**Kick-off memo: knee continuous passive motion device**

Hospitals and rental firms need a machine that lies on the bed and slowly bends and stretches a patient's leg after knee surgery. It should sit in the middle of the market. Plan for 2,000 a year.

**The patient**
- Left or right leg, without rebuilding.
- Thigh 330 to 470 mm from hip to knee, lower leg 280 to 510 mm from knee to sole.
- Leg and supports must move together; the leg must not be dragged along its supports.

**Motion and load**
- Knee from -10 to 120 degrees, at a settable speed up to 180 degrees a minute.
- 25 kg of leg on the supports.
- Heel or ball of the foot may push with up to 440 N. Everything must hold that, and the drive should then reverse.
- If power or control fails, or the patient presses any key, the leg stops and stays where it is.

**Ward**
- One person carries it to the bed: 13 kg at most.
- Base no longer than 1.1 m. Width no more than 450 mm over everything, loose straps included.
- 230 V mains through an IEC C14 inlet, 40 W at most. The design must suit IEC 60601-1.
- Patients' settings are kept on ID-1 chip cards, which the hand control must read.
- Staff wipe it with disinfectant between patients. Bedding and fingers must stay out of the drive.
- Nurses set the leg's lengths and the foot's position without tools.

**Our shop**
We are a light metalwork shop with a small assembly bench. Tooling has to pay back at this volume, so no tool meant for tens of thousands a year. Assembly is by hand with ordinary tools.

## Design

**What the leg asks of the machine**

1. *Load cases.* There are three: 25 kg (245 N) on the calf support with the knee straight, where the linkage has least leverage; 440 N at the ball of the foot; and 25 kg at full bend with a short thigh, where the load hangs behind the base.

**Moving a knee without a motor on it**

2. *Drive from below.* A motor at the knee would hold 245 N at 150 mm, or 37 N m. That takes a heavy gearbox on the moving frame, on one side only, plus a brake. Instead a screw in the base moves a slider, which pushes the calf frame through a rigid bow. Two support arms run from the rear of the base to lugs under the calf tubes. All heavy parts stay low, and the leg supports are symmetrical, so either leg fits.

3. *A hip centre with no hardware.* The thigh must turn about the patient's hip. With a straight knee and a 490 mm thigh, a real pivot would stand about 1,150 mm from the foot end: past the 1.1 m limit and beside the pelvis. Two 130 mm curved links between support arms and thigh frame give that centre instead. The knee axis should keep within 15 mm of its arc round the hip, an estimate still to be tested.

**A screw meant to hold the leg by itself**

4. *Force.* At -10 degrees, moments about the bow pivot give 245 × 350 / (0.28 × 396 + 64) = 490 N at the slider. With friction I estimate 620 N. A 0.7 N m gear motor on a Tr 12 x 2 screw gives 0.7 × 0.95 × 2π × 0.35 / 0.002 = about 730 N at 3 A, where the current is limited. The spindle bearing's static rating is 2.7 kN.

5. *Lead.* A lead of 2 mm has an angle of 3.3 degrees, against a friction angle of 5.7 at a coefficient of 0.1. At that friction it locks without a brake. A 4 mm lead would double the speed, but at 6.6 degrees the leg could sink. I keep the lock and find the speed in the motor, which turns at 720 rpm, at some cost in mass and watts.

6. *Stroke.* Over all thigh lengths the slider runs from y = 150 to 760. Rubber buffers stop it at 143 and 777. The motor lies beside the screw and drives it by a 1:1 toothed belt, so its 128 mm add nothing to the base's length.

7. *The slot.* The bow is pinned to a 4 mm steel blade that travels along an open channel. Two silicone lips close the slot and part only round the blade. A finger could push them apart, so a 1 mm steel plate under them leaves a slot of only 6 mm. Grooves in the channel hold its edges.

**Fitting short and long legs**

8. *Thigh.* The support arms telescope by 90 mm, which covers thighs of 310 to 490 mm. Each arm has a scale, a hand knob and stops at both ends.

9. *Lower leg.* The calf tubes telescope by 174 mm, so the sole stands 393 to 567 mm from the knee. Turning the foot bracket by half a turn and clamping the foot plate to its other face gives 249 to 423 mm. One longer slide would need 318 mm of travel, and the inner tubes would run into the knee hinges.

10. *Length clamps.* A cross slit frees only the outboard jaw of each collar. The rest of the ring stays whole and carries the tube's bending.

**Holding a foot that pushes**

11. *Tilt.* With the plate raised by 19 mm, 440 N acts 114 mm from the ankle axis: 50 N m, or 25 N m a side. Plain friction faces at 14 mm radius and a coefficient of 0.3 would need 6 kN from each knob. Face teeth with 30-degree flanks need 25 / 0.014 × tan 30° = 1.0 kN, plus the push of the rubber disc between them. Forty-eight teeth give steps of 7.5 degrees.

12. *Height and rotation.* One cam lever clamps the foot plate to the bracket. An oval rubber washer holds rotation.

**Stopping for every fault**

13. *Sensing.* A potentiometer on one knee hinge gives the hinge's angle. The nurse enters the thigh length, and from both the controller works out the leg's angle, which is set and limited. A motor encoder checks that the hinge's angle follows the screw.

14. *Stop chain.* One processor drives and a second guards. Two comparators bar travel 2 degrees past the hinge's range. STOP, a broken cord, the guard or the watchdog clears a latch, whose relay disconnects and shorts the motor.

**Making it at 2,000 a year**

- Patient frame: stainless 304 tube, sawn or bent, welded and polished, because it is wiped daily. Inner tubes are ground to 15.9 mm where they slide in 16 mm collars.
- Base: bent and welded aluminium, powder coated. The channel has its own extrusion, which gives slide ways, grooves for lips and slot plate, and screw ports in one section. The slot plate has only 0.1 mm of play, so its grooves are gauged on delivery and the channel's inside is masked for coating.
- Y fittings and arm clamps: gravity die-cast A356 with machined bores. Each combines a tube socket, a length clamp and a branch or boss, which would otherwise need several welded pieces.
- Flat metal pieces: laser cut, so no blanking tools.
- Covers, shells, foot rest and programmer: moulded ABS with draft. Knee swivels, belt clamps and levers: glass-filled PA6.
- Ankle hubs and rings: turned acetal with milled teeth. Slide: milled acetal.
- Flat rubber pieces: die cut. Slot lips: extruded.
- Bought: screw and nut, gear motor, bearing, belt and pulleys, medical 24 V supply, C14 inlet with switch and fuses, potentiometer, damper, display, card reader, knobs, polymer bushes.

**Cables**

- A coiled three-core cable runs from the knee sensor into the left base rail and on to the control board.
- The programmer's five-core cord has a locking M12 plug.
- Three clamps on the floor plate hold the motor, encoder and programmer leads clear of the belt drive.

**Assembly and service**

1. Weld and coat the base; press in its fasteners.
2. Lay the slot plate over the slider's blade, then press in the blade's bushes. Build slider, spindle, lips, bearing plate and motor in the channel. Tension the belt by sliding the motor outward, then lower the unit into the base.
3. Fit boards, inlet and leads. Draw the knee cable through the open rail, plug first, before its slit grommets go in.
4. Close the covers: four screws in the large one, two in the small one.
5. Pin on the support arms, then the calf frame. Add thigh frame, knee pins and links.
6. Hang the shells on their belts; add foot bracket, foot plate and programmer.

For service, the large cover opens motor, belt and boards. Clips free the linkage pins. The foot plate comes off without tools.

**Check against the brief**

The model that follows still lacks two changes asked for below: strain gauges for the foot's push, and wipeable belts and foot strap. They hold up its release, as do the tests, which may ask for more, such as a longer channel.

- Either leg: met.
- Thigh: met, 310 to 490 mm for the 330 to 470 asked.
- Lower leg: 249 to 567 mm, but to be tested at the short end. Below about 293 mm the heel cup reaches the calf shell, which the nurse then hangs about 5 mm lower on its belts.
- Leg and supports together: to be tested. The knee axis may leave its arc by 15 mm and drag the leg by as much; if it does, the linkage must be re-proportioned before release. The leg's angle may differ from the hinge's by an estimated 6.5 degrees. The nurse therefore reads the thigh length off the arms' scale and enters it, and the controller corrects the angle and its limits.
- Knee range: met at the hinge, -10 to 120 degrees at every thigh length. The leg itself may stop 6.5 degrees short: to be tested. If it does, the bent end needs up to 6.5 × 8 = 52 mm more slider travel where the buffer leaves 777 - 760 = 17 mm, so the channel must grow and the comparators' limits must move.
- Speed: to be tested, with 25 kg and inside 40 W. Near 120 degrees the linkage needs 8 mm a degree. A 420 rpm motor would move the slider at 420 × 2 / 60 = 14 mm/s, which leaves 105 degrees a minute. The 720 rpm motor makes 720 × 2 / 60 = 24 mm/s, or 180 degrees a minute with nothing left for its speed tolerance, and has about 730 N for the estimated 620 N. If it falls short, a faster motor is needed.
- 25 kg: met by calculation. The drive has enough force, and stability is tightest at the shortest thigh and 120 degrees. With feet under the base's rear tubes, the calf shell's middle would be 113 mm behind them and the thigh shell's 154 mm. A load shared equally would give 245 × 0.133 = 33 N m, against an estimated 31 N m that holds the base down. A leg that short weighs far less than 25 kg. Even so, the rear feet stand 60 mm farther back, on two welded bars beside the arms' path: 245 × 0.073 = 18 N m against 31 + 116 × 0.06 = 38 N m. Room at the pelvis has to be tried. Near full bend the arms swing down past the bars with 151.5 - 147 = 4.5 mm between them: whether fingers or bedding are caught there is to be tested. If so, the bars need guards.
- 440 N, strength: to be tested. With the plate raised, the push levers over the bracket's top edge, 13 mm above the bolt: 440 × 82 / 13 = 2.8 kN. The clamp's rubber bottoms out and the plate rocks slightly. The stress in its bolt and lever has to be worked out before release, and so has the grip of the length clamps: near the straight knee this push pulls the support arms with 440 × (164 + 114) / 175 = 700 N, or 350 N a clamp.
- 440 N, reversal: missed near the straight knee. When the push is level with the ankle axis, the support arms take nearly all of it there. Only about 20 N reaches the screw, too little to read from motor current. Strain gauges on the foot bracket must report the push, which takes a coiled lead from there to the knee and more cores in the knee cable, whose plug must still pass the rail's 12 mm holes.
- Stop and hold: loss of power, a broken cord and the STOP key stop the motor through the latch. The screw then holds only while its friction exceeds tan 3.3° = 0.058: to be tested with the greased nut, and a brake must be added if it creeps. Stopping on any other key, or when a processor fails, rests on the processors' software and the watchdog: to be tested, once each single fault has been worked through.
- Mass: met, 11.8 kg of the 13 allowed.
- Size: met. The base is 1,008 mm long, of 1,100 allowed; width is 351 mm over the knobs and about 396 mm over the belt tails, of 450.
- 40 W: to be tested. Motor at full torque and speed would take 24 × 3 = 72 W, but high force is needed only where the slider creeps at about 3 mm/s. The controller slows the motor before the mains draw reaches 40 W; whether the full speed then holds with 25 kg has to be tried.
- C14 inlet and ID-1 card: met.
- IEC 60601-1: to be tested. With a 2 A motor, a DRV8870 as motor bridge would reach an estimated 137 °C at worst. The 720 rpm motor draws 3 / 2 = 1.5 times the current, so the control board has a bridge with a quarter of that on-resistance: 1.5² / 4 = 0.56 of the heat. Leakage currents, insulation distances and the supports' safety factors still have to be worked out.
- Wiping: missed by the fabric belts and foot strap, which soak up disinfectant: wipeable bands must replace them. The pivots are to be tested; they have no seals, and must gain them if disinfectant creeps in. Slot closed to bedding: met except right beside the blade. A finger can push the soft lips apart, but the plate under them leaves it only 6 mm, round the 4 mm blade, and keeps it off the screw. How the moving blade meets a finger on the lips: to be tested; if it pinches, the blade needs soft noses.
- Settings without tools: met, by six hand knobs and the levers.
- Cost: not costed. Whether 16 moulds, 4 casting dies and 2 extrusion dies pay back at 2,000 a year has to be worked out from quotes.
- Hand assembly: met, with hand tools, a riveter and a bench press.

design.py (build123d, millimetres) builds the pieces and their assembly, and ends with product, the parts list, where each made piece names the folder of its shop programs. Its other words: bodies: what moves as one, the first standing still; joins: how the copies of a body hold; joints: a tree, each at 0 in the pose drawn; stops: copies that meet at the end of a range; loops: pins that close a linkage; couples: gears, screws, belts and cables; cables: drawn only; order: each copy with the way it comes from, and how far; show: about six seconds of the product at work; bends: pressed aside as the other moves; carries: the load of its use; yearly: how many are made in a year; spec: the ratings, loads, sizes and flows of such a product; drives: what moves each axis; tools: tool points with their payload; unit: two parts of one bought reducer or screw. Part 1 of 4:

FILE: design.py
"""Knee continuous passive motion machine: a screw-driven slider-crank with a four-bar that gives the thigh its hip centre."""
from functools import cache
from math import acos, asin, atan2, cos, degrees, dist, hypot, pi, radians, sin, sqrt, tan

from build123d import *


# ---------------------------------------------------------------- base (x across, foot end at y = 0)
MAT, MAT_R = (230, 28, 4), 6
MAT_Y = (140, 771)
FLOOR, PAN_T = MAT[2], 2
DECK = FLOOR + PAN_T
RAIL_D, RAIL_WALL, RAIL_R, RAIL_END = 30, 4, 143, 818
ARC_Y, RAIL_Z, RAIL_TOP = RAIL_R + RAIL_D / 2, FLOOR + RAIL_D / 2, FLOOR + RAIL_D
CABLE_HOLE, CABLE_IN_Y, CABLE_IN_TILT, CABLE_OUT_Y = 12, 738, 50, 250  # the holes pass the knee cable's plug
PAN_R, PAN_END, PAN_BEND_R, PAN_GAP, PAN_WALL_X = 135.5, 303, 2, 40, 126
CROSS_Y, CROSS_W, CROSS_H, CROSS_WALL, CROSS_R, CROSS_X = 754, 66, 32, 2, 1, 135
CROSS_TOP, CROSS_END = FLOOR + CROSS_H, CROSS_Y + CROSS_W
RIGGER_D, RIGGER_WALL, RIGGER_X, RIGGER_Z = 25, 4, 103, 20
RIGGER_START, RIGGER_KINK, RIGGER_BEND, RIGGER_R, RIGGER_TAIL = 752, 845, 30, 63, 10
RIGGER_SLOT = (16.6, 26, 5)
REAR_BAR_T, REAR_BAR_Y, REAR_FOOT_Y = 8, (922, 1000), 990  # the bars carry the rear feet behind the hip pivots, outboard of the arms
COVER_TOP, COVER_SHOULDER, COVER_R, COVER_END, COVER_WALL = 54, (100, 50), 142, 305, 2.5
SLOT_W, SLOT_START, SLOT_END = 28, 128, 797
COVER_SCREWS = [(s * x, y) for x, y in ((36, 53), (114, 278)) for s in (-1, 1)]
HOOD_X, HOOD_EDGE, HOOD_WALL, HOOD_TAB = 141, 40, 2, (42, 26)
HOOD_SCREWS = [(s * 62, 800) for s in (-1, 1)]
BOSS_D, BOSS_PILOT, SPACER_D, SPACER_BORE = 7.5, 2.9, 7.1, 4.5

# ---------------------------------------------------------------- screw drive
CHANNEL_Y, CHANNEL_FOOT, CHANNEL_CREST, CHANNEL_TOP, CHANNEL_KERB = 106, 36, 19, 49, 12
CHANNEL_L = CROSS_END - CROSS_WALL - CHANNEL_Y
LIP_L = CHANNEL_L + 1.7  # from the bearing plate to the small cover
GUIDE_X, GUIDE_Z, LEDGE_X = 16, (9, 41.5), 11
SLOT_PLATE_Z, SLOT_PLATE_T, SLOT_PLATE_EDGE, SLOT_PLATE_GAP = 40.4, 1, 17.5, 6  # its underside; its groove's half width; the slot that it leaves the blade
PORTS, PORT_D = ((30.5, 11.5), (21, 34)), 3.4
BEAD_AT, BEAD_D, BEAD_PLAY, BEAD_SLIT, LIP_T, LIP_WIRE_D = (14.5, 45.3), 4, 0.4, 0.8, 1.8, 1.2
SCREW_Z, SCREW_D, SCREW_LEAD, JOURNAL_D, NUT = 23, 12, 2, 8, (22, 24)  # Tr 12 x 2 with a square nut
PLATE_T, PLATE_X, PLATE_TOP, PLATE_FEET = 12, (-36, 82), 47, (-16, 40)
PLATE_Y, PLATE_TAP, PLATE_DRILL, PLATE_SHOULDER_D = CHANNEL_Y - PLATE_T, 9.5, 11, 18
BEARING = (8, 22, 11)  # 30/8, double-row angular contact, C0 2.7 kN
KEEPER_T, KEEPER_SCREW_X = 3, 17
PULLEY_TEETH, BELT_PITCH, BELT_LENGTH, BELT_W, PULLEY_Y = 24, 3, 189, 9, PLATE_Y - 23  # HTD 3M
PULLEY_R = PULLEY_TEETH * BELT_PITCH / (2 * pi) - 0.38
BELT_SPAN = (BELT_LENGTH - PULLEY_TEETH * BELT_PITCH) / 2
MOTOR_Z, MOTOR_D, MOTOR_L, MOTOR_PILOT, MOTOR_PCD, MOTOR_TAP = 27, 40, 128, 22, 32, 10
MOTOR_TAGS = [(s * 3, 10) for s in (-1, 1)]
MOTOR_X = sqrt(BELT_SPAN**2 - (MOTOR_Z - SCREW_Z) ** 2)
MOTOR_SCREWS = [(MOTOR_PCD / 2 * cos(radians(a)), MOTOR_PCD / 2 * sin(radians(a))) for a in range(70, 360, 90)]  # turned so that the key passes the belt
MOTOR_SLIDE, MOTOR_SEAT, MOTOR_SHAFT_HOLE, MOTOR_SCREW_HOLE, MOTOR_WASHER_T = 1, 2.5, 12, 4.5, 0.8  # the motor slides this far each way to tension the belt
SLIDE_L, SLIDE_PLAY, SLIDE_PINS, SLIDE_PIN_Z = 68, 0.2, (-24, 24), 36.5
END_BUFFER = (16, 26, 5)  # bore, outside and thickness of the rubber ring at each end of the screw
BLADE_T, BLADE_R, BLADE_EYE = 4, 10, -2  # the eye stands ahead of the slide's middle
BLADE_SLOT = BLADE_T + 0.3  # in the slide: takes the thickest sheet, and the two pins locate the blade
BLADE_FOOT, BLADE_SHOULDER, BLADE_BLEND = 31.5, 45.5, 10  # the foot fills the height under the lips
SUPPLY, SUPPLY_AT, SUPPLY_HOLES = (51, 76, 24), (-78, 208), (44.5, 69.5)
BOARD, BOARD_AT, BOARD_HOLES, BOARD_T, POST_H = (64, 82), (-72, 123), (56, 74), 1.6, 8
INLET, INLET_AT, SOCKET_AT, EARTH_AT = (47, 27, 30), (-76, 27), (80, 26), (-46, 256)
CABLE_CLAMP, CABLE_STRAP, BUNDLE_D, BUNDLE_H = (12.7, 12.7, 1.5), (5, 1), 7.4, 5.7  # its foot; its strap's width and thickness; the leads in it, and their height over the floor plate
BUNDLE_R, CABLE_CLAMP_ANGLES = 121, (56, 28, 0)  # about the centre of the base tube's arc, from the foot end: the clamps hold the leads off the belt drive

# ---------------------------------------------------------------- linkage
SIDE_X = 139  # plane of the side tubes
OUTER_D, INNER_D = 20, 16
GROUND_D = 15.9  # the inner tubes are ground to this (h8) where they slide in their collars
OUTER_WALL, THIGH_WALL, NECK_WALL, INNER_WALL, BOW_WALL = 1.5, 2, 2, 2.5, 3
HIP_PIVOT, SLIDER_Z = (952, RIGGER_Z), 70
SLIDER_Y, KNEE_RANGE = 252, (-10, 120)
BOW_ROOT, BOW_ANGLE, BOW_START, BOW_DEPTH, BOW_R, BOW_LUG = 254, 35, 32, 250, 100, 36
CALF_LUG, LUG_T, LUG_R = (112, 24), 5, 8  # ahead of and below the knee
BOW_PAD, BOW_LUG_R = (56, 18), 9
ARM_DROP, ARM_NECK_ANGLE, ARM_TUBE_END, ARM_LINK = 38, 35, 188, 182
ARM_L, ARM_LEG, ARM_BEND_R, ARM_STUB = 412, 51, 24, 9
# Thigh length, from the knee axis to the linkage's hip centre, and how far the arms are drawn out for it: 180 of thigh take 90 of tube.
# Over this range the knee axis keeps within 15 of its arc round a hip that lies 70 to 115 above the bed.
THIGH_SCALE = {thigh: (thigh - 490) // 2 for thigh in range(310, 491, 20)}
ARM_TRAVEL = (min(THIGH_SCALE.values()), max(THIGH_SCALE.values()))
FORK_D, FORK_SEAT, FORK_L, FORK_NOSE, FORK_SLOT = 16.9, 24, 38, 9, (5.4, 15)
FORK_SHANK = OUTER_D - 2 * NECK_WALL - 0.1
LINK_L, LINK_T, LINK_U, LINK_ENDS, LINK_CURVES = 130, 3, 20, (16, 11), (116, 75)  # radii of foot and head, and of back and belly
THIGH_LINK, THIGH_BOW_Y, THIGH_END, THIGH_BOW_SAG = 186, 230, 246, 85
PIN_D, PIN_GRIP, HIP_PIN_GRIP = 6, 17.3, 25.2
SLEEVE_D, COLLAR_D, COLLAR_L, COLLAR_BORE, SLIT = 27, 24, 23, 16, 2
FITTING_COLLAR_L = 26  # the ankle hub stops on it before the ankle knob reaches the length knob
# The cross slit frees the collar's outboard jaw only; the rest of the ring stays one with the sleeve and carries the tube's bending
CROSS_SLIT, CROSS_SLIT_FLOOR, CROSS_SLIT_ANGLE = (3.5, 5), 3, 25  # from and to along the collar, its floor off the axis, and its way up from outboard
PINCH_Y, PINCH_Z, PINCH_R, PINCH_U, PINCH_SEAT = 13, 16, 7.3, 8.5, 5
ARM_CLAMP_START, ARM_COLLAR, FITTING_START, CALF_TUBE_END, BRANCH_L = 156, 208, 238, 289, 62
GUIDE_D, GUIDE_L, GUIDE_PIN_D, GUIDE_PIN_L, GUIDE_PIN_AT, STOP_PIN_D = 16.7, 8, 2, 14, 5, 3
ARM_PIN_Y, FITTING_PIN_Y = ARM_CLAMP_START + 8, -FITTING_START - 8  # drive pins clock the castings on their tubes
TICK, TICK_PITCH = (1, 0.3), 10

# ---------------------------------------------------------------- knee
KNEE_D, SWIVEL_GAP, SWIVEL_TOP, SWIVEL_HUB, SOCKET_D, SOCKET_FLOOR, SOCKET_END, RIVET_Y = 52, 0.5, 14, 9.5, 26, 28.2, 54, 43
KNEE_PIN_D, KNEE_SCREW_Y, CAP_H, SENSOR_CAP_H, KNEE_BOARD_D = 10, 17.5, 6, 19, 44
CAP_R, CAP_WALL = KNEE_D / 2 - 0.2, 2

# ---------------------------------------------------------------- shells and belts
CLAMP_L, CLAMP_EAR, CLAMP_TABLE, CLAMP_PIVOT, LEVER_PIN_D, BELT_LEVER_L = 38, 4, 14.5, (-10.5, 20.8), 3, 38
CLAMP_REACH, CLAMP_CHEEK, CLAMP_FOOT = (-17, 19.5), 3, (13, -6)  # the table's ends; the cheeks under it, and their lower corners
CLAMP_TOP, CLAMP_DIMPLES, DIMPLE = CLAMP_PIVOT[1] + 5.3, ((-3.5, 20.8), (3, 20.8)), (3, 1.5)
CAM_ROOT, CAM_TIP, CAM_TEETH, CAM_PITCH, CLAMP_LEDGE = 4.9, 5.5, (-0.8, 0.6, 2), 1.4, 0.5
CLAMP_BORE, CLAMP_PIN_D, CLAMP_PAD, BELT_CLIP_T = OUTER_D + 0.1, 4, 13.6, 0.5
CALF_BELTS, THIGH_BELT = (-100, -217), 156
BELT_T, BELT_WIDTH, BELT_HEAD, BELT_TAIL_W, EYELET_D = 1.5, 25, 35, 32, 6
BELT_FLAT, BELT_R, BELT_NECK_R, BELT_IN, BELT_OUT, BELT_TAIL, BELT_HEAD_L = (CLAMP_REACH[0], 22), 10, 2.5, 57, 68, 56, 8
SHELL_Z, SHELL_WALL, SHELL_X, SHELL_EDGE, SHELL_ROUND, SHELL_SLOT = -20, 3.5, 80, 108, 2, (91, 94.5, 26)
CALF_SHELL, THIGH_SHELL = (-243, -57, -72), (THIGH_BELT - 35, THIGH_BELT + 35, -49)  # from, to, depth
CALF_NOTCH = (66, -142, 60)  # half width, end and corner radius of the notch that the thigh folds into
CALF_RIBS, SHELL_RIB = range(-230, -149, 16), (2.6, 128, 8, 80)  # under the trough: root, span, height and the radius of their edge

# ---------------------------------------------------------------- foot
HUB_Y, HUB_TRAVEL, HUB_D, HUB_L, HUB_SOCKET, HUB_BORE = 437, (336, 510), 42, 30, 12, GROUND_D - 0.2
STUD_HOLE, BOLT_HOLE, HUB_LEAD_IN = 6.5, 5.4, 2  # for the M6 studs of the ankle knobs, and for the M5 foot bolt
RING_D, RING_L = 34, 13
# Face teeth on hub and ring lock the foot's tilt in steps of 7.5 degrees; HUB_L and RING_L reach to their pitch plane
TEETH, TOOTH_ANGLE, TOOTH_CREST, TOOTH_BORE, TOOTH_RELIEF = 48, 60, 0.55, 22, 1.5
FOOT_TILT = 180 / TEETH
DISC, DISC_SQUEEZE = (STUD_HOLE, 16, 8), 2  # when the knob is slackened, this rubber disc springs the bracket's leg in and parts the teeth
DISC_SEAT = (DISC[2] - DISC_SQUEEZE) / 2  # from the pitch plane
DOWEL, DOWEL_R = (4, 14), 12
DOWEL_HOLE = DOWEL[0] + 0.1  # the dowels are tight in the ring only; in the bracket they have room for the scatter of both patterns
DOWELS = [(DOWEL_R * cos(radians(a)), DOWEL_R * sin(radians(a))) for a in range(45, 360, 90)]
BRACKET_T, BRACKET_W, BRACKET_DEPTH, BRACKET_R = 6, 42, 75, 32
BRACKET_HUMP, BRACKET_LOBE, FOOT_HEIGHT = (20, 68, 32), (32, -6), (0, 19)  # half widths and top; radius and centre; travel of the foot plate
BRACKET_X = SIDE_X - HUB_L / 2 - RING_L
OVAL, OVAL_Y, SOLE_T, REST_T = (36, 66, 5), 9, 4, 2.5
OVAL_PIN, OVAL_PINS = (4, 8), [(s * 10.5, -8) for s in (-1, 1)]  # the oval plate's pins run in two closed slots of the bracket
OVAL_PIN_BORE = OVAL_PIN[0] - 0.02  # a press fit for the m6 pins
GRIP_WASHER_T, GRIP_WASHER_GAP, GRIP_WASHER_BORE = 1, 0.9, 20
FOOT_LEVER_L, FOOT_LEVER_W, FOOT_LEVER_TIP, CAM_SHUT, CAM_OPEN = 38, 36, (-4.5, -1.5), 7, 5.5
EYE_BOLT, FOOT_PIN, FOOT_NUT = (5, 30, 12, 6), (5, 35), (6.4, 8.7, 2)  # DIN 444: thread, length, eye and its width; clinch nut: shank, body and its height
FOOT_PIN_BORE = FOOT_PIN[0] - 0.03  # a light press in the lever
SEAT_X, SEAT_W, SEAT_T, SEAT_EAR = (-13, 17), 46, 5, 9
BUFFER, BUFFER_SQUEEZE, SEAT_GAP = (5.4, 18, 3), 0.6, 0.2  # the rubber ring under the seat, about 700 N when shut
SOLE_Y = -BRACKET_DEPTH + BRACKET_T + OVAL[2] + GRIP_WASHER_GAP  # back of the foot plate
SOLE_TOE, SOLE_CORNER, SOLE_HEEL, SOLE_BALL = 166, (62, 150), (50, -20), 95  # top, upper corner, radius and centre of the heel, ball of the foot
REST_RIM, HEEL_CUP, HEEL_CUP_END = 12, 52, 22
STRAP_W, STRAP_Z, STRAP_X, HOOK_W = 44, 72, 46, 38
POCKET, POCKET_Z, POCKET_WALL, POCKET_GAP = (74, 43, 78), 45, 2.5, 44.5  # the gap's width at half height
POCKET_GAP_BACK, POCKET_GAP_LEAN = 12, 3  # where the gap ends in the floor; the mould shuts along its edges
POCKET_RIVETS, HEEL_RIVET, RIVET_HOLE, RIVET_SINK = (56, 104), -50, 4.1, 1.5

# ---------------------------------------------------------------- programmer
HAND_L, HAND_GRIP, HAND_HEAD, HAND_FRONT, HAND_BACK, HAND_WALL = 176, 32.5, 43, 16, 17, 2.2
HAND_SCREWS = [(s * x, y) for x, y in ((22, -72), (34, 74)) for s in (-1, 1)]
HAND_BOARD_Z, WINDOW, WINDOW_Y, CARD = 4, (54, 32), 50, (54, 85.6, 0.8)  # the card is ISO 7810 ID-1
KEYS = [*((x, 22, 11, 9) for x in (-21, -7, 7, 21)), (0, 6, 17, 11), *((x, y, 17, 12) for x in (-12, 12) for y in (-12, -30))]
KEYPAD, KEYPAD_T, SWITCH_H = ((-27, 27), (-40, 29)), 1.2, 2.6
HAND_AT, HAND_LEAN, HAND_TURN = (277, 800, 578), 36, -48

DRAFT, LEAD_IN = 1, 0.4
BASE = (Align.CENTER, Align.CENTER, Align.MIN)
X, Y, Z = Vector(1, 0, 0), Vector(0, 1, 0), Vector(0, 0, 1)
SIDES = (-1, 1)
CUT = Mode.SUBTRACT


def meet(a, ra, b, rb):
    """The point that lies ra from a and rb from b, counter-clockwise of the line from a to b."""
    turn = atan2(b[1] - a[1], b[0] - a[0])
    span = hypot(b[0] - a[0], b[1] - a[1])
    turn += acos((ra**2 + span**2 - rb**2) / (2 * ra * span))
    return a[0] + ra * cos(turn), a[1] + ra * sin(turn)


def frame(local_a, a, local_b, b):
    """The place of a link whose two local (y, z) points lie on a and b."""
    turn = atan2(b[1] - a[1], b[0] - a[0]) - atan2(local_b[1] - local_a[1], local_b[0] - local_a[0])
    return Pos(0, *a) * Rot(degrees(turn), 0, 0) * Pos(0, -local_a[0], -local_a[1])


def point(place, x=0, y=0, z=0):
    return tuple((place * Pos(x, y, z)).position)


def way(place, x=0, y=0, z=0):
    return tuple(Vector(point(place, x, y, z)) - place.position)


BOW_WAY = Vector(0, -cos(radians(BOW_ANGLE)), -sin(radians(BOW_ANGLE)))
BOW_EYE = tuple(Vector(0, -BOW_ROOT, 0) + BOW_WAY * (BOW_DEPTH + BOW_LUG))[1:]
LUG_EYE, ARM_EYE = (-CALF_LUG[0], -CALF_LUG[1]), (ARM_L, -ARM_DROP - ARM_LEG)
LUG_AT = meet((SLIDER_Y, SLIDER_Z), hypot(BOW_EYE[0] - LUG_EYE[0], BOW_EYE[1] - LUG_EYE[1]), HIP_PIVOT, hypot(*ARM_EYE))
CALF = frame(BOW_EYE, (SLIDER_Y, SLIDER_Z), LUG_EYE, LUG_AT)  # origin on the knee axis, foot toward -y
ARM = frame((0, 0), LUG_AT, ARM_EYE, HIP_PIVOT)  # origin on the calf lug
KNEE_AT, LINK_FOOT = point(CALF)[1:], point(ARM, 0, ARM_LINK, -ARM_DROP)[1:]
LINK_HEAD = meet(KNEE_AT, THIGH_LINK, LINK_FOOT, LINK_L)
THIGH = frame((0, 0), KNEE_AT, (THIGH_LINK, 0), LINK_HEAD)
LINK = frame((0, 0), LINK_FOOT, (LINK_L, 0), LINK_HEAD)
ANKLE = CALF * Pos(0, -HUB_Y, 0)
FOOT = ANKLE * Rot(FOOT_TILT, 0, 0)
BOW = CALF * Pos(0, -BOW_ROOT, 0) * Rot(BOW_ANGLE, 0, 0)  # the bow hangs toward -y of this frame
SLIDER = Pos(0, SLIDER_Y - BLADE_EYE, 0)
HAND = Pos(HAND_AT) * Rot(0, HAND_LEAN, 0) * Rot(0, 0, HAND_TURN) * Rot(90, 0, 0)
ARM_NECK_L, ARM_MITRE_Y = ARM_DROP / sin(radians(ARM_NECK_ANGLE)), ARM_DROP / tan(radians(ARM_NECK_ANGLE))
THIGH_BOW_R = (SIDE_X**2 + THIGH_BOW_SAG**2) / (2 * THIGH_BOW_SAG)
THIGH_BOW_ANGLE = degrees(asin(SIDE_X / THIGH_BOW_R))


def slider_move(knee, reach=0):
    """How far the slider must move for a knee angle, with the arms drawn out by reach."""
    head, foot = (THIGH_LINK * cos(radians(knee)), -THIGH_LINK * sin(radians(knee))), (ARM_LINK, -ARM_DROP)
    arm = frame((0, 0), LUG_EYE, foot, meet(head, LINK_L, LUG_EYE, hypot(*foot)))
    span = dist(BOW_EYE, point(arm, 0, ARM_L + reach, ARM_EYE[1])[1:])
    return round(HIP_PIVOT[0] - sqrt(span**2 - (SLIDER_Z - HIP_PIVOT[1]) ** 2) - SLIDER_Y)


# ================================================================ features that several pieces use
def rod(start, toward, d, length, mode=Mode.ADD, draft=0):
    """A round bar or hole; with draft it narrows away from its start."""
    with Locations(Plane(start, z_dir=toward)):
        if draft:
            Cone(d / 2, d / 2 - length * tan(radians(draft)), length, align=BASE, mode=mode)
        else:
            Cylinder(d / 2, length, align=BASE, mode=mode)


def lead_in(mouth, inward, d, size=LEAD_IN):
    """The chamfer at the mouth of a bore."""
    with Locations(Plane(mouth, z_dir=inward)):
        Cone(d / 2 + size, d / 2, size, align=BASE, mode=CUT)


def block(xs, ys, zs, mode=Mode.ADD):
    with Locations((sum(xs) / 2, sum(ys) / 2, sum(zs) / 2)):
        Box(abs(xs[1] - xs[0]), abs(ys[1] - ys[0]), abs(zs[1] - zs[0]), mode=mode)


def outline(corners, plane=Plane.XY):
    """A sketch through corners (u, v) or (u, v, radius)."""
    with BuildSketch(plane) as sketch:
        Polygon(*[c[:2] for c in corners], align=None)
        for u, v, *radius in corners:
            if radius:
                fillet(sketch.vertices().sort_by_distance((u, v, 0))[0], radius[0])
    return sketch.sketch


def oblong(xs, ys, radius=0, plane=Plane.XY):
    return outline([(x, y, radius)[: 3 if radius else 2] for x, y in ((xs[0], ys[0]), (xs[1], ys[0]), (xs[1], ys[1]), (xs[0], ys[1]))], plane)


def both_sides(half):
    return [*half, *((-c[0], *c[1:]) for c in reversed(half))]


def grid(centre, pitch):
    return [(centre[0] + sx * pitch[0] / 2, centre[1] + sy * pitch[1] / 2) for sx in SIDES for sy in SIDES]


def spin(profile):
    revolve(outline(profile, Plane.XZ), Axis.Z)


def turned(profile):
    """A round piece from its (radius, z) profile."""
    with BuildPart() as piece:
        spin(profile)
    return piece.part


def ring(bore, outside, length):
    return turned([(bore / 2, 0), (outside / 2, 0), (outside / 2, length), (bore / 2, length)])


def tube_along(path, d, wall):
    with BuildSketch(Plane(path @ 0, z_dir=path % 0)) as section:
        Circle(d / 2)
        Circle(d / 2 - wall, mode=CUT)
    sweep(section.sketch, path)


def bent_path(corners, radius):
    with BuildLine() as path:
        FilletPolyline(*corners, radius=radius)
    return path.wire()


def straight_tube(d, y0, y1, wall=OUTER_WALL):
    rod((0, y0, 0), Y, d, y1 - y0)
    rod((0, y0, 0), Y, d - 2 * wall, y1 - y0, CUT)


def ground(y0, y1):
    """Sizes an inner tube where it slides."""
    with BuildSketch(Plane.XZ.offset(-y0)) as skin:
        Circle(INNER_D)
        Circle(GROUND_D / 2, mode=CUT)
    extrude(skin.sketch, y1 - y0, dir=Y, mode=CUT)


def ticks(places):
    """The ticks of a length scale, on top of an inner tube."""
    for y in places:
        block((-4, 4), (y - TICK[0] / 2, y + TICK[0] / 2), (GROUND_D / 2 - TICK[1], INNER_D), CUT)


def band(runs, bends, radii, thickness, start, heading):
    """The side view (x, z) of a strip: straight runs, with bends in degrees between them, along its middle."""
    with BuildSketch(Plane.XZ) as sketch:
        with BuildLine():
            at, ahead = Vector(start), Vector(1, 0).rotate(Axis.Z, heading)
            for run, bend, radius in zip(runs, [*bends, 0], [*radii, 0]):
                at = Line(at, at + ahead * run) @ 1
                if bend:
                    at = JernArc(at, ahead, radius + thickness / 2, bend) @ 1
                    ahead = ahead.rotate(Axis.Z, bend)
        trace(line_width=thickness)
    return sketch.sketch


def other_hand(piece):
    with BuildPart() as mirrored:
        add(mirror(piece, Plane.YZ, mode=Mode.PRIVATE))
    return mirrored.part


# ================================================================ base
CABLE_IN_WAY = Vector(cos(radians(CABLE_IN_TILT)), 0, sin(radians(CABLE_IN_TILT)))


def make_base_tube():
    with BuildPart() as piece:
        with BuildLine() as path:
            Line((-RAIL_R, RAIL_END, 0), (-RAIL_R, ARC_Y, 0))
            ThreePointArc((-RAIL_R, ARC_Y, 0), (0, ARC_Y - RAIL_R, 0), (RAIL_R, ARC_Y, 0))
            Line((RAIL_R, ARC_Y, 0), (RAIL_R, RAIL_END, 0))
        tube_along(path.wire(), RAIL_D, RAIL_WALL)
        rod((-RAIL_R, CABLE_IN_Y, 0), CABLE_IN_WAY, CABLE_HOLE, RAIL_D, CUT)  # the knee cable runs in this rail
        rod((-RAIL_R, CABLE_OUT_Y, 0), X, CABLE_HOLE, RAIL_D, CUT)
        rod((0, -1, 0), Y, 4, 8, CUT)  # M4 for the bumper
    return piece.part


def cover_section(inset, plane=Plane.XZ):
    """Half the large cover's arch, inset from its outer face."""
    with BuildSketch(plane) as sketch:
        with BuildLine():
            crown = TangentArc((0, COVER_TOP - inset), (COVER_SHOULDER[0], COVER_SHOULDER[1] - inset), tangent=(1, 0))
            flank = TangentArc(crown @ 1, (COVER_R - 1.3 * inset, RAIL_TOP + 1.5 - 0.5 * inset), tangent=crown % 1)
            Polyline(flank @ 1, (COVER_R - 1.3 * inset + 0.05, RAIL_TOP), (0, RAIL_TOP), crown @ 0)
        make_face()
    return sketch.sketch


def cover_body(inset, end=COVER_END):
    with BuildPart() as body:
        section = cover_section(inset, Plane.XZ.offset(-ARC_Y))
        revolve(section, Axis((0, ARC_Y, 0), -Z), 180)
        extrude(section, end - ARC_Y, dir=Y)
        extrude(mirror(section, Plane.YZ, mode=Mode.PRIVATE), end - ARC_Y, dir=Y)
    return body.part


def cover_boss(x, y, foot, top):
    """A boss for a 3.5 tapping screw from below."""
    rod((x, y, top), -Z, BOSS_D, top - foot, draft=DRAFT)
    rod((x, y, foot), Z, BOSS_PILOT, top - foot - 1, CUT, 0.6)


@cache
def make_large_cover():
    with BuildPart() as piece:
        add(cover_body(0))
        add(cover_body(COVER_WALL, COVER_END + 1), mode=CUT)
        extrude(oblong((-SLOT_W / 2 - 2, SLOT_W / 2 + 2), (SLOT_START - 2, COVER_END), 0, Plane.XY.offset(CHANNEL_TOP + 0.3)), 2.8)
        for s in SIDES:  # tabs close the corners beside the channel, which the floor plate's wall leaves open
            tab = oblong(sorted((s * CHANNEL_CREST, s * (PAN_GAP - 0.5))), (COVER_END - 2.4, COVER_END), 0, Plane.XY.offset(COVER_TOP - COVER_WALL))
            extrude(tab, 30, dir=-Z, taper=0.6)
        extrude(outline(both_sides(channel_outside(0.3)), Plane.XZ.offset(-COVER_END)), 5, both=True, mode=CUT)
        extrude(oblong((-SLOT_W / 2, SLOT_W / 2), (SLOT_START, COVER_END + 20), 9, Plane.XY.offset(CHANNEL_TOP)), 8, taper=-DRAFT, mode=CUT)
        for x, y in COVER_SCREWS:
            cover_boss(x, y, RAIL_TOP, 47.6 if y < ARC_Y else 46.6)
    return piece.part


def hood_body(inset):
    """The small cover's arch, inset from its outer face; inside, roof and walls meet in a radius of half the wall."""
    with BuildPart() as body:
        plan = oblong((-HOOD_X + inset, HOOD_X - inset), (CROSS_Y - HOOD_WALL - 0.3 + inset, CROSS_END + 2 - inset), 4 - inset, Plane.XY.offset(CROSS_TOP))
        extrude(plan, COVER_TOP - CROSS_TOP + 1, taper=DRAFT)
        radius = (HOOD_X**2 + (COVER_TOP - HOOD_EDGE) ** 2) / (2 * (COVER_TOP - HOOD_EDGE))
        rod((0, CROSS_Y - 10, COVER_TOP - radius), Y, 2 * (radius - inset), CROSS_W + 20, Mode.INTERSECT)
        if inset:
            fillet(body.faces().sort_by(Axis.Z)[-1].edges(), inset / 2)
    return body.part


def channel_outside(gap=0):
    return [(CHANNEL_FOOT + gap, DECK - gap), (CHANNEL_FOOT + gap, CHANNEL_KERB), (CHANNEL_CREST + gap, CHANNEL_TOP + gap)]


@cache
def make_small_cover():
    with BuildPart() as piece:
        add(hood_body(0))
        add(hood_body(HOOD_WALL), mode=CUT)
        tab = oblong((-HOOD_TAB[0], HOOD_TAB[0]), (CROSS_Y - HOOD_WALL - 0.3, CROSS_Y - 0.3), 0, Plane.XY.offset(CROSS_TOP))
        extrude(tab, CROSS_TOP - HOOD_TAB[1], dir=-Z, taper=DRAFT)  # closes the corners beside the channel
        extrude(outline(both_sides(channel_outside(0.4)), Plane.XZ.offset(-CROSS_Y + 5)), 10, dir=Y, mode=CUT)
        extrude(oblong((-SLOT_W / 2, SLOT_W / 2), (CROSS_Y - 20, SLOT_END), 9, Plane.XY.offset(CHANNEL_TOP)), 8, taper=-DRAFT, mode=CUT)
        for x, y in HOOD_SCREWS:
            cover_boss(x, y, CROSS_TOP, 50.2)
    return piece.part


PAN_WALL_TOP = [(PAN_GAP, 50), (COVER_SHOULDER[0], 46.5), (PAN_WALL_X, 39.5)]  # follows the cover's underside
PAN_HOLES = [
    *((*at, SPACER_D) for at in COVER_SCREWS),
    *((*at, 4.2) for at in grid(BOARD_AT, BOARD_HOLES) + grid(SUPPLY_AT, SUPPLY_HOLES)),
    (*EARTH_AT, 4),
]
INLET_CUTOUT, SOCKET_HOLE = (INLET[0] + 0.3, INLET[1] + 0.3), 12.2
PAN_RELIEF = PAN_END - PAN_T - PAN_BEND_R - 2
VENT, VENT_PITCH, VENT_COUNT, VENTS_AT = (3, 28), 8, 6, ((0, 62), (-84, 110))  # air for motor and boards, and the buzzer's way out


def floor_slots(z=0):
    with BuildSketch(Plane.XY.offset(z)) as sketch:
        with Locations(*VENTS_AT), GridLocations(VENT_PITCH, 0, VENT_COUNT, 1):
            SlotOverall(VENT[1], VENT[0], rotation=90)
        with Locations([(x, PLATE_Y + PLATE_T / 2) for x in PLATE_FEET]):  # these take up the welded frame's length
            SlotOverall(7, 4.8, rotation=90)
    return sketch.sketch


def make_floor_plate():
    with BuildPart() as piece:
        with BuildSketch(Plane.XY.offset(FLOOR)):
            with Locations((0, ARC_Y)):
                Circle(PAN_R)
                Rectangle(2 * PAN_R, PAN_RELIEF - ARC_Y, align=(Align.CENTER, Align.MIN))
        extrude(amount=PAN_T)
        corner = [(PAN_RELIEF, FLOOR), (PAN_END, FLOOR, PAN_BEND_R + PAN_T), (PAN_END, COVER_TOP), (PAN_END - PAN_T, COVER_TOP), (PAN_END - PAN_T, DECK, PAN_BEND_R), (PAN_RELIEF, DECK)]
        for s in SIDES:  # the rear wall, either side of the channel
            extrude(outline(corner, Plane.YZ.offset(s * PAN_WALL_TOP[0][0])), PAN_WALL_X - PAN_WALL_TOP[0][0], dir=X * s)
        above = both_sides([*PAN_WALL_TOP, (PAN_WALL_X, COVER_TOP + 1)])
        extrude(outline(above, Plane.XZ.offset(-PAN_END)), PAN_T, dir=-Y, mode=CUT)
        for x, y, d in PAN_HOLES:
            rod((x, y, FLOOR), Z, d, PAN_T, CUT)
        extrude(floor_slots(FLOOR), PAN_T, mode=CUT)
        with Locations((INLET_AT[0], PAN_END - PAN_T / 2, INLET_AT[1])):
            Box(INLET_CUTOUT[0], PAN_T, INLET_CUTOUT[1], mode=CUT)
        rod((SOCKET_AT[0], PAN_END, SOCKET_AT[1]), -Y, SOCKET_HOLE, PAN_T, CUT)
    return piece.part


CROSS_NOTCH, CROSS_NOTCH_R = CHANNEL_FOOT + 0.3, 6


def make_cross_member():
    with BuildPart() as piece:
        extrude(oblong((CROSS_Y, CROSS_END), (FLOOR, CROSS_TOP), CROSS_R, Plane.YZ), CROSS_X, both=True)
        block((-CROSS_X, CROSS_X), (CROSS_Y + CROSS_WALL, CROSS_END - CROSS_WALL), (DECK, CROSS_TOP - CROSS_WALL), CUT)
        extrude(oblong((-CROSS_NOTCH, CROSS_NOTCH), (CROSS_Y - 20, CROSS_END - CROSS_WALL), CROSS_NOTCH_R, Plane.XY.offset(DECK)), CROSS_H, mode=CUT)
        for s in SIDES:
            rod((s * RAIL_R, CROSS_Y, RAIL_Z), Y, RAIL_D + 0.1, CROSS_W, CUT)
            rod((s * RIGGER_X, CROSS_Y, RIGGER_Z), Y, RIGGER_D + 0.2, CROSS_W, CUT)
            rod((s * PORTS[0][0], CROSS_END, PORTS[0][1]), -Y, 4.5, CROSS_WALL, CUT)
        rod((0, CROSS_END, SCREW_Z), -Y, 10, CROSS_WALL, CUT)
        for x, y in HOOD_SCREWS:
            rod((x, y, FLOOR), Z, 9, CROSS_WALL, CUT)  # the way in for screw and driver
            rod((x, y, CROSS_TOP), -Z, 4, CROSS_WALL, CUT)
    return piece.part


RIGGER_SHIFT, RIGGER_END = SIDE_X - RIGGER_X, HIP_PIVOT[0] + RIGGER_TAIL
RIGGER_PATH = [(0, RIGGER_START, 0), (0, RIGGER_KINK, 0), (RIGGER_SHIFT, RIGGER_KINK + RIGGER_SHIFT / tan(radians(RIGGER_BEND)), 0), (RIGGER_SHIFT, RIGGER_END, 0)]


def make_outrigger():
    with BuildPart() as piece:
        tube_along(bent_path(RIGGER_PATH, RIGGER_R), RIGGER_D, RIGGER_WALL)
        slot = oblong([RIGGER_SHIFT + s * RIGGER_SLOT[0] / 2 for s in SIDES], (RIGGER_END - RIGGER_SLOT[1], RIGGER_END + 10), RIGGER_SLOT[2])
        extrude(slot, RIGGER_D, both=True, mode=CUT)
        rod((RIGGER_SHIFT - RIGGER_D, HIP_PIVOT[0], 0), X, PIN_D, 2 * RIGGER_D, CUT)
    return piece.part


REAR_BAR_X, REAR_BAR_Z = SIDE_X + (RIGGER_D + REAR_BAR_T) / 2, (RIGGER_Z - RIGGER_D / 2, RIGGER_Z + RIGGER_D / 2)
REAR_BAR_SIDE = [(REAR_BAR_Y[0], REAR_BAR_Z[0], 2), (REAR_BAR_Y[1], REAR_BAR_Z[0], 2), (REAR_BAR_Y[1], RIGGER_Z, 6), (REAR_BAR_Y[1] - 30, REAR_BAR_Z[1], 12), (REAR_BAR_Y[0], REAR_BAR_Z[1], 6)]


def make_rear_bar():
    """Lies flat here: x runs along the machine, y is its height."""
    with BuildPart() as piece:
        extrude(outline(REAR_BAR_SIDE), REAR_BAR_T)
        rod((*HIP_PIVOT, 0), Z, 12, REAR_BAR_T, CUT)  # the hip pin passes, head and all
        rod((REAR_FOOT_Y, REAR_BAR_Z[0], REAR_BAR_T / 2), Y, 4, 8, CUT)  # M4 for the foot
    return piece.part


def make_mat():
    with BuildPart() as piece:
        extrude(oblong((-MAT[0] / 2, MAT[0] / 2), (-MAT[1] / 2, MAT[1] / 2), MAT_R), MAT[2])
    return piece.part


# ================================================================ screw drive
def channel_section():
    with BuildSketch(Plane.XZ) as sketch:
        foot, kerb, crest = channel_outside()
        add(outline(both_sides([(*foot, 1), (*kerb, 3), (*crest, 2)])))
        add(outline(both_sides([(GUIDE_X, GUIDE_Z[0]), (GUIDE_X, GUIDE_Z[1]), (LEDGE_X, GUIDE_Z[1]), (LEDGE_X, CHANNEL_TOP + 1)])), mode=CUT)
        add(oblong((-SLOT_PLATE_EDGE, SLOT_PLATE_EDGE), (SLOT_PLATE_Z, GUIDE_Z[1])), mode=CUT)  # grooves for the slot plate
        for s in SIDES:
            add(outline([(s * x, z, 1) for x, z in ((18.5, 8.5), (26, 8.5), (26, 15.5), (31.5, 15.5), (25, 29.5), (18.5, 29.5))]), mode=CUT)
            with Locations([(s * x, z) for x, z in PORTS]):
                Circle(PORT_D / 2, mode=CUT)
            with Locations((s * BEAD_AT[0], BEAD_AT[1])):  # groove for the lip's bead
                Circle((BEAD_D + BEAD_PLAY) / 2, mode=CUT)
                with Locations((-s * 2.5, 0)):
                    Rectangle(5, LIP_T + BEAD_PLAY, mode=CUT)
    return sketch.sketch


def make_channel():
    with BuildPart() as piece:
        extrude(channel_section(), CHANNEL_L, dir=Y)
    return piece.part


def make_slot_plate():
    """Keeps fingers off the screw. Its slot is closed at both ends and clears the blade's foot up to the end buffers."""
    edge, end = SLOT_PLATE_EDGE - 0.2, END_BUFFER[2] + 1
    with BuildPart() as piece:
        extrude(oblong((-edge, edge), (0, LIP_L), 1), SLOT_PLATE_T)
        extrude(oblong((-SLOT_PLATE_GAP / 2, SLOT_PLATE_GAP / 2), (end, CHANNEL_L - end), 2), SLOT_PLATE_T, mode=CUT)
    return piece.part


def lip_section():
    with BuildSketch(Plane.XZ) as sketch:
        Circle(BEAD_D / 2)
        reach = BEAD_AT[0]  # the two lips meet, and part only round the blade
        add(outline([(0, -LIP_T / 2), (0, LIP_T / 2), (-4.5, LIP_T / 2), (-reach, 3.2), (-reach, 2), (-4.8, -LIP_T / 2)]))
        Circle(LIP_WIRE_D / 2 + 0.05, mode=CUT)
        add(oblong((0, BEAD_D), (-BEAD_SLIT / 2, BEAD_SLIT / 2)), mode=CUT)  # the wire is rolled in sideways, and then draws the lip into its groove
    return sketch.sketch


def make_lip():
    with BuildPart() as piece:
        extrude(lip_section(), LIP_L / 2, both=True)
    return piece.part


PLATE_PLAN = [(PLATE_X[0], DECK), (PLATE_X[1], DECK), (PLATE_X[1], PLATE_TOP, 8), (PLATE_X[0], PLATE_TOP, 8)]
PLATE_HOLES = [(s * x, z, 4.5) for x, z in PORTS for s in SIDES]


def motor_slots(width, places=((0, 0),)):
    """Slots along the belt, at places about the motor's axis."""
    with BuildSketch() as sketch:
        with Locations((MOTOR_X, MOTOR_Z)), Locations(*places):
            SlotCenterToCenter(2 * MOTOR_SLIDE, width)
    return sketch.sketch


def make_bearing_plate():
    """Lies flat here: y is the machine's height, and z = 0 is the face on the channel."""
    with BuildPart() as piece:
        extrude(outline(PLATE_PLAN), PLATE_T)
        rod((0, SCREW_Z, PLATE_T), -Z, BEARING[1], BEARING[2], CUT)
        rod((0, SCREW_Z, 0), Z, PLATE_SHOULDER_D, PLATE_T, CUT)
        lead_in((0, SCREW_Z, PLATE_T), -Z, BEARING[1])
        extrude(motor_slots(MOTOR_PILOT + 2 * LEAD_IN), LEAD_IN, taper=45, mode=CUT)
        extrude(motor_slots(MOTOR_PILOT), MOTOR_SEAT, mode=CUT)
        extrude(motor_slots(MOTOR_SHAFT_HOLE), PLATE_T, mode=CUT)
        extrude(motor_slots(MOTOR_SCREW_HOLE, MOTOR_SCREWS), PLATE_T, mode=CUT)
        for x, y, d in PLATE_HOLES:
            rod((x, y, 0), Z, d, PLATE_T, CUT)
        for s in SIDES:
            rod((s * KEEPER_SCREW_X, SCREW_Z, 0), Z, 4, PLATE_T, CUT)
        for x in PLATE_FEET:
            rod((x, DECK, PLATE_T / 2), Y, 4, PLATE_TAP, CUT)
            rod((x, DECK, PLATE_T / 2), Y, 3.3, PLATE_DRILL, CUT)
    return piece.part


def make_bearing_keeper():
    with BuildPart() as piece:
        with BuildSketch():
            Circle(13.5)
            SlotCenterToCenter(2 * KEEPER_SCREW_X, 11)
            Circle(9, mode=CUT)
            with GridLocations(2 * KEEPER_SCREW_X, 0, 2, 1):
                Circle(2.25, mode=CUT)
        extrude(amount=KEEPER_T)
    return piece.part


def make_end_buffer():
    return ring(*END_BUFFER)


SLIDE_X, SLIDE_Z = GUIDE_X - SLIDE_PLAY, (GUIDE_Z[0], SLOT_PLATE_Z - 2 * SLIDE_PLAY)
SLIDE_PLAN = both_sides([(SLIDE_X - 1, -SLIDE_L / 2), (SLIDE_X, 3 - SLIDE_L / 2), (SLIDE_X, SLIDE_L / 2 - 3), (SLIDE_X - 1, SLIDE_L / 2)])
NUT_POCKET = (NUT[1] / 2 + 0.1, SCREW_Z + NUT[0] / 2 + 0.2)


def make_slide():
    with BuildPart() as piece:
        extrude(outline(SLIDE_PLAN, Plane.XY.offset(SLIDE_Z[0])), SLIDE_Z[1] - SLIDE_Z[0])
        block((-GUIDE_X, GUIDE_X), (-NUT_POCKET[0], NUT_POCKET[0]), (0, NUT_POCKET[1]), CUT)
        block((-BLADE_SLOT / 2, BLADE_SLOT / 2), (-SLIDE_L, SLIDE_L), (BLADE_FOOT, SLIDER_Z), CUT)
        rod((0, -SLIDE_L, SCREW_Z), Y, SCREW_D + 1, 2 * SLIDE_L, CUT)
        for y in SLIDE_PINS:
            rod((-GUIDE_X, y, SLIDE_PIN_Z), X, 3.9, 2 * GUIDE_X, CUT)
            lead_in((SLIDE_X, y, SLIDE_PIN_Z), -X, 3.9)
    return piece.part


def make_blade():
    """Lies flat here: x runs along the machine, y is its height."""
    with BuildPart() as piece:
        with BuildSketch():
            roof, end, front, back = NUT_POCKET[1] + 0.5, SLIDE_L / 2 - 2, BLADE_EYE - BLADE_R, BLADE_EYE + BLADE_R
            foot = both_sides([(end, BLADE_SHOULDER, 4), (end, BLADE_FOOT, 2), (NUT_POCKET[0] + 3, BLADE_FOOT, 0.5), (NUT_POCKET[0] + 3, roof, 2.5)])
            add(outline([*foot, (front, BLADE_SHOULDER, BLADE_BLEND), (front, SLIDER_Z), (back, SLIDER_Z), (back, BLADE_SHOULDER, BLADE_BLEND)][::-1]))
            with Locations((BLADE_EYE, SLIDER_Z)):
                Circle(BLADE_R)
                Circle(4, mode=CUT)
            with Locations([(y, SLIDE_PIN_Z) for y in SLIDE_PINS]):
                Circle(2, mode=CUT)
        extrude(amount=BLADE_T)
    return piece.part


# ================================================================ calf frame
BOW_PATH = [(-SIDE_X, -BOW_START, 0), (-SIDE_X, -BOW_DEPTH, 0), (SIDE_X, -BOW_DEPTH, 0), (SIDE_X, -BOW_START, 0)]
BOW_RIVET = BRANCH_L - 10


def make_drive_bow():
    with BuildPart() as piece:
        tube_along(bent_path(BOW_PATH, BOW_R), INNER_D, BOW_WALL)
        for s in SIDES:
            rod((s * SIDE_X, -BOW_RIVET, 0), X * s, 4.1, INNER_D, CUT)
    return piece.part


def make_bow_pad():
    """Spreads the lugs' load along the bow."""
    with BuildPart() as piece:
        with BuildSketch():
            RectangleRounded(*BOW_PAD, 2)
        extrude(amount=LUG_T)
    return piece.part


def make_bow_lug():
    """Its eye is the origin, and it stands on the bow's pad at +x."""
    with BuildPart() as piece:
        with BuildSketch():
            Circle(BOW_LUG_R)
            add(oblong((0, BOW_LUG - INNER_D / 2 - LUG_T), (-BOW_LUG_R, BOW_LUG_R)))
            Circle(PIN_D / 2, mode=CUT)
        extrude(amount=LUG_T)
    return piece.part


def make_calf_lug():
    with BuildPart() as piece:
        with BuildSketch():
            Circle(LUG_R)
            add(oblong((-LUG_R, LUG_R), (0, CALF_LUG[1] - OUTER_D / 2)))
            Circle(4, mode=CUT)
        extrude(amount=LUG_T)
    return piece.part


def make_calf_tube():
    """The rivet's side is +x."""
    with BuildPart() as piece:
        straight_tube(OUTER_D, -CALF_TUBE_END, -SOCKET_FLOOR)
        rod((0, -RIVET_Y, 0), X, 4.1, OUTER_D, CUT)
        for y in (*CALF_BELTS, FITTING_PIN_Y):
            rod((0, y, 0), -X, CLAMP_PIN_D, OUTER_D, CUT)
    return piece.part


def collar_slit(y, toward, length):
    root = oblong((-SLIT / 2, SLIT / 2), (0, 2 * PINCH_Z), 0, Plane.XZ.offset(-y - toward * sum(CROSS_SLIT) / 2))
    return extrude(root, length, dir=Y * toward, taper=-DRAFT, mode=Mode.PRIVATE)


def cross_slit(y, toward):
    with Locations(Rot(0, -CROSS_SLIT_ANGLE, 0)):
        block((CROSS_SLIT_FLOOR, COLLAR_D), [y + toward * at for at in CROSS_SLIT], (-COLLAR_D, COLLAR_D), CUT)


def pinch_collar(y, toward, length):
    """A slit collar on an inner tube, from y on; an M5 hexagon bolt and its knob at +x draw it shut."""
    middle, top = y + toward * PINCH_Y, (PINCH_Z + PINCH_R, PINCH_R - 0.1)
    rod((0, y, 0), Y * toward, COLLAR_D, length)
    extrude(outline([(middle - PINCH_R, 0), (middle + PINCH_R, 0), (middle + PINCH_R, *top), (middle - PINCH_R, *top)], Plane.YZ), PINCH_U, both=True, taper=DRAFT)
    rod((0, y, 0), Y * toward, COLLAR_BORE, length, CUT)
    add(collar_slit(y, toward, length), mode=CUT)
    rod((-PINCH_U, middle, PINCH_Z), X, 5.5, 2 * PINCH_U, CUT)
    with BuildSketch(Plane.YZ.offset(-PINCH_SEAT)) as pocket:
        with Locations((middle, PINCH_Z)):
            RegularPolygon(4.1, 6, major_radius=False)
    extrude(pocket.sketch, 4, dir=-X, taper=-DRAFT, mode=CUT)


BRANCH_ROOT, BRANCH_D, BRANCH_FLOOR, BRANCH_BLEND = Vector(0, -BOW_ROOT, 0), 23, BOW_START - 0.3, 2.5


def y_fitting_body():
    """The fitting before its sockets are drilled."""
    with BuildPart() as body:
        rod(BRANCH_ROOT, BOW_WAY, BRANCH_D, BRANCH_L)
        chamfer(body.edges().filter_by(GeomType.CIRCLE).sort_by(Axis.Z)[0], 2.5)
        rod((0, -FITTING_START, 0), -Y, SLEEVE_D, CALF_TUBE_END + FITTING_COLLAR_L - FITTING_START, draft=DRAFT)
        fillet(body.edges().filter_by(GeomType.BSPLINE), BRANCH_BLEND)
        rod(BRANCH_ROOT + BOW_WAY * BOW_RIVET + X * 9, X, 9, 3, draft=DRAFT)
        pinch_collar(-CALF_TUBE_END, -1, FITTING_COLLAR_L)
    return body.part


@cache
def make_y_fitting_right():
    with BuildPart() as piece:
        add(y_fitting_body())
        rod((0, -FITTING_START, 0), -Y, OUTER_D + 0.1, CALF_TUBE_END - FITTING_START, CUT)
        rod(BRANCH_ROOT + BOW_WAY * BRANCH_FLOOR, BOW_WAY, INNER_D + 0.1, BRANCH_L, CUT)
        lead_in((0, -FITTING_START, 0), -Y, OUTER_D + 0.1)
        lead_in(BRANCH_ROOT + BOW_WAY * BRANCH_L, -BOW_WAY, INNER_D + 0.1)
        rod(BRANCH_ROOT + BOW_WAY * BOW_RIVET, X, 4.1, SLEEVE_D, CUT)
        rod((0, FITTING_PIN_Y, 0), -X, CLAMP_PIN_D, SLEEVE_D, CUT)
        cross_slit(-CALF_TUBE_END, -1)
    return piece.part


def make_y_fitting_left():
    return other_hand(make_y_fitting_right())


CALF_INNER_L = HUB_TRAVEL[1] - CALF_TUBE_END  # from the hub's centre
CALF_TICKS = range(30, CALF_INNER_L - FITTING_COLLAR_L + 1, TICK_PITCH)


def make_calf_inner_tube():
    with BuildPart() as piece:
        straight_tube(INNER_D, -HUB_SOCKET, CALF_INNER_L, INNER_WALL)
        ground(-HUB_SOCKET, CALF_INNER_L)
        rod((-INNER_D, CALF_INNER_L - GUIDE_PIN_AT, 0), X, GUIDE_PIN_D, 2 * INNER_D, CUT)
        rod((-INNER_D, 0, 0), X, STUD_HOLE, 2 * INNER_D, CUT)
        ticks(CALF_TICKS)
    return piece.part


GUIDE_SPIGOT = INNER_D / 2 - INNER_WALL + 0.05
GUIDE_PROFILE = [(0, GUIDE_L), (GUIDE_D / 2 - 0.8, GUIDE_L), (GUIDE_D / 2, GUIDE_L - 0.8), (GUIDE_D / 2, 0), (GUIDE_SPIGOT, 0), (GUIDE_SPIGOT, -11), (GUIDE_SPIGOT - 0.5, -12), (0, -12)]


def make_guide_plug():  # cross pinned; runs in the outer tube and stops the inner one pulling out
    with BuildPart() as piece:
        spin(GUIDE_PROFILE)
        rod((-INNER_D, 0, -GUIDE_PIN_AT), X, GUIDE_PIN_D, 2 * INNER_D, CUT)
    return piece.part


# ================================================================ knee
def swivel_socket(length):
    """The tube's socket; its floor follows the hinge's round wall."""
    with BuildPart() as room:
        rod((0, 0, 0), Y, OUTER_D + 0.1, length)
        rod((0, 0, -OUTER_D), Z, 2 * SOCKET_FLOOR, 2 * OUTER_D, CUT)
    return room.part

def make_swivel():
    """One half of a knee hinge: z is the knee axis, the tube leaves along +y."""
    r = KNEE_D / 2
    with BuildPart() as piece:
        rod((0, r - 8, 0), Y, SOCKET_D, SOCKET_END - r + 8)
        rod((0, 0, -SWIVEL_TOP), Z, KNEE_D + 1.5, SWIVEL_TOP + SWIVEL_GAP, CUT, DRAFT)  # room for the other half
        rod((0, 0, SWIVEL_GAP), Z, KNEE_D - 3, SWIVEL_TOP, CUT)
        spin([(KNEE_PIN_D / 2, SWIVEL_GAP), (r, SWIVEL_GAP), (r - 0.2, SWIVEL_TOP), (r - 2.7, SWIVEL_TOP), (r - 2.9, 3.5, 1), (8.1, 3.5), (8, SWIVEL_HUB), (KNEE_PIN_D / 2, SWIVEL_HUB)])
        rod((0, RIVET_Y, 11), Z, 9, SWIVEL_TOP - 11, draft=DRAFT)
        add(swivel_socket(SOCKET_END), mode=CUT)
        lead_in((0, SOCKET_END, 0), -Y, OUTER_D + 0.1)
        rod((0, RIVET_Y, 0), Z, 4.1, SWIVEL_TOP, CUT)
        for s in SIDES:
            rod((0, s * KNEE_SCREW_Y, 3), Z, 6.5, SWIVEL_TOP - 3, draft=DRAFT)
            rod((0, s * KNEE_SCREW_Y, SWIVEL_TOP), -Z, 2.4, SWIVEL_TOP - 3, CUT, 0.6)
    return piece.part


def knee_cap(height, boss_from):
    r, lean = CAP_R, height * tan(radians(DRAFT))
    spin([(r, 0), (r - lean, height, 2), (0, height), (0, height - CAP_WALL), (r - 2.4 - lean, height - CAP_WALL, 0.8), (r - 2.4, 0)])
    for s in SIDES:
        rod((0, s * KNEE_SCREW_Y, height - 1), -Z, 8.6, height - 1 - boss_from, draft=DRAFT)
        rod((0, s * KNEE_SCREW_Y, height), -Z, 6, 2.6, CUT, DRAFT)
        rod((0, s * KNEE_SCREW_Y, height), -Z, 3.5, height, CUT, 0.6)


def make_knee_cap():
    with BuildPart() as piece:
        knee_cap(CAP_H, 0)
    return piece.part


def sensor_notch(length):  # cable outlet
    return extrude(outline(both_sides([(3, 0), (2.5, 9, 2)]), Plane.YZ.offset(5 - CAP_R)), length, dir=-X, mode=Mode.PRIVATE)


def make_sensor_cap():
    with BuildPart() as piece:
        knee_cap(SENSOR_CAP_H, BOARD_T)
        add(sensor_notch(6), mode=CUT)
    return piece.part


KNEE_STUB = (4, SWIVEL_HUB + 3, 17.5, 1.5)  # diameter, from, to and flat of the sensor's shaft
KNEE_GROOVE, DAMPER_Z = (SWIVEL_HUB + 0.3, SWIVEL_HUB + 1.35), KNEE_STUB[1] + 0.5
KNEE_PIN_PROFILE = [
    (0, KNEE_STUB[2]), (1.7, KNEE_STUB[2]), (2, KNEE_STUB[2] - 0.3), (2, KNEE_STUB[1]), (4.45, KNEE_STUB[1]), (4.95, KNEE_STUB[1] - 0.5),
    (4.95, KNEE_GROOVE[1]), (4, KNEE_GROOVE[1]), (4, KNEE_GROOVE[0]), (4.95, KNEE_GROOVE[0]),
    (4.95, 0), (5.05, -1), (5.05, -SWIVEL_HUB), (7.5, -SWIVEL_HUB), (7.5, -SWIVEL_HUB - 2), (0, -SWIVEL_HUB - 2),
]


def make_knee_pin():  # knurled tight in the thigh's swivel, running in the calf's
    with BuildPart() as piece:
        spin(KNEE_PIN_PROFILE)
        block((KNEE_STUB[3], 3), (-3, 3), (KNEE_STUB[1] + 0.5, KNEE_STUB[2]), CUT)
    return piece.part


def make_knee_board():
    with BuildPart() as piece:
        with BuildSketch():
            Circle(KNEE_BOARD_D / 2)
            Circle(2.5, mode=CUT)
            with GridLocations(0, 2 * KNEE_SCREW_Y, 1, 2):
                Circle(1.6, mode=CUT)
        extrude(amount=BOARD_T)
    return piece.part


# ================================================================ thigh frame and support arms
THIGH_BOW_WAY, COPE_D = Vector(-cos(radians(THIGH_BOW_ANGLE)), 0, -sin(radians(THIGH_BOW_ANGLE))), OUTER_D + 0.1


def make_thigh_tube():
    """Rivet and drive pin are on its inboard side, -x."""
    with BuildPart() as piece:
        straight_tube(OUTER_D, SOCKET_FLOOR, THIGH_END, THIGH_WALL)
        rod((0, RIVET_Y, 0), -X, 4.1, OUTER_D, CUT)
        rod((0, THIGH_BELT, 0), -X, CLAMP_PIN_D, OUTER_D, CUT)
        rod((-OUTER_D, THIGH_LINK, 0), X, 10.1, 2 * OUTER_D, CUT)
    return piece.part


def make_thigh_bow():
    with BuildPart() as piece:
        with BuildLine() as path:
            ThreePointArc((-SIDE_X, 0, 0), (0, 0, -THIGH_BOW_SAG), (SIDE_X, 0, 0))
        tube_along(path.wire(), INNER_D, INNER_WALL)
        for s in SIDES:  # coped to the thigh tubes
            rod((s * SIDE_X, -INNER_D, 0), Y, COPE_D, 2 * INNER_D, CUT)
    return piece.part


STUD_PROFILE = [(0, LINK_U), (6.7, LINK_U), (7, LINK_U - 0.3), (7, OUTER_D / 2), (5, OUTER_D / 2), (5, -9.5), (4.5, -10), (0, -10)]
STUD_TAP, STUD_DRILL = 11, 13


def make_link_stud():
    with BuildPart() as piece:
        spin(STUD_PROFILE)
        rod((0, 0, LINK_U), -Z, 5, STUD_TAP, CUT)
        rod((0, 0, LINK_U), -Z, 4.2, STUD_DRILL, CUT)
    return piece.part


COLLAR_TOP = LINK_T + 3.4
LINK_COLLAR_PROFILE = [(2.75, COLLAR_TOP - 2.85), (5.6, COLLAR_TOP), (7, COLLAR_TOP), (7.5, COLLAR_TOP - 0.5), (7.5, LINK_T + 0.4), (3.95, LINK_T + 0.4), (3.95, 0.3), (3.65, 0), (2.75, 0)]


def make_link_collar():
    return turned(LINK_COLLAR_PROFILE)
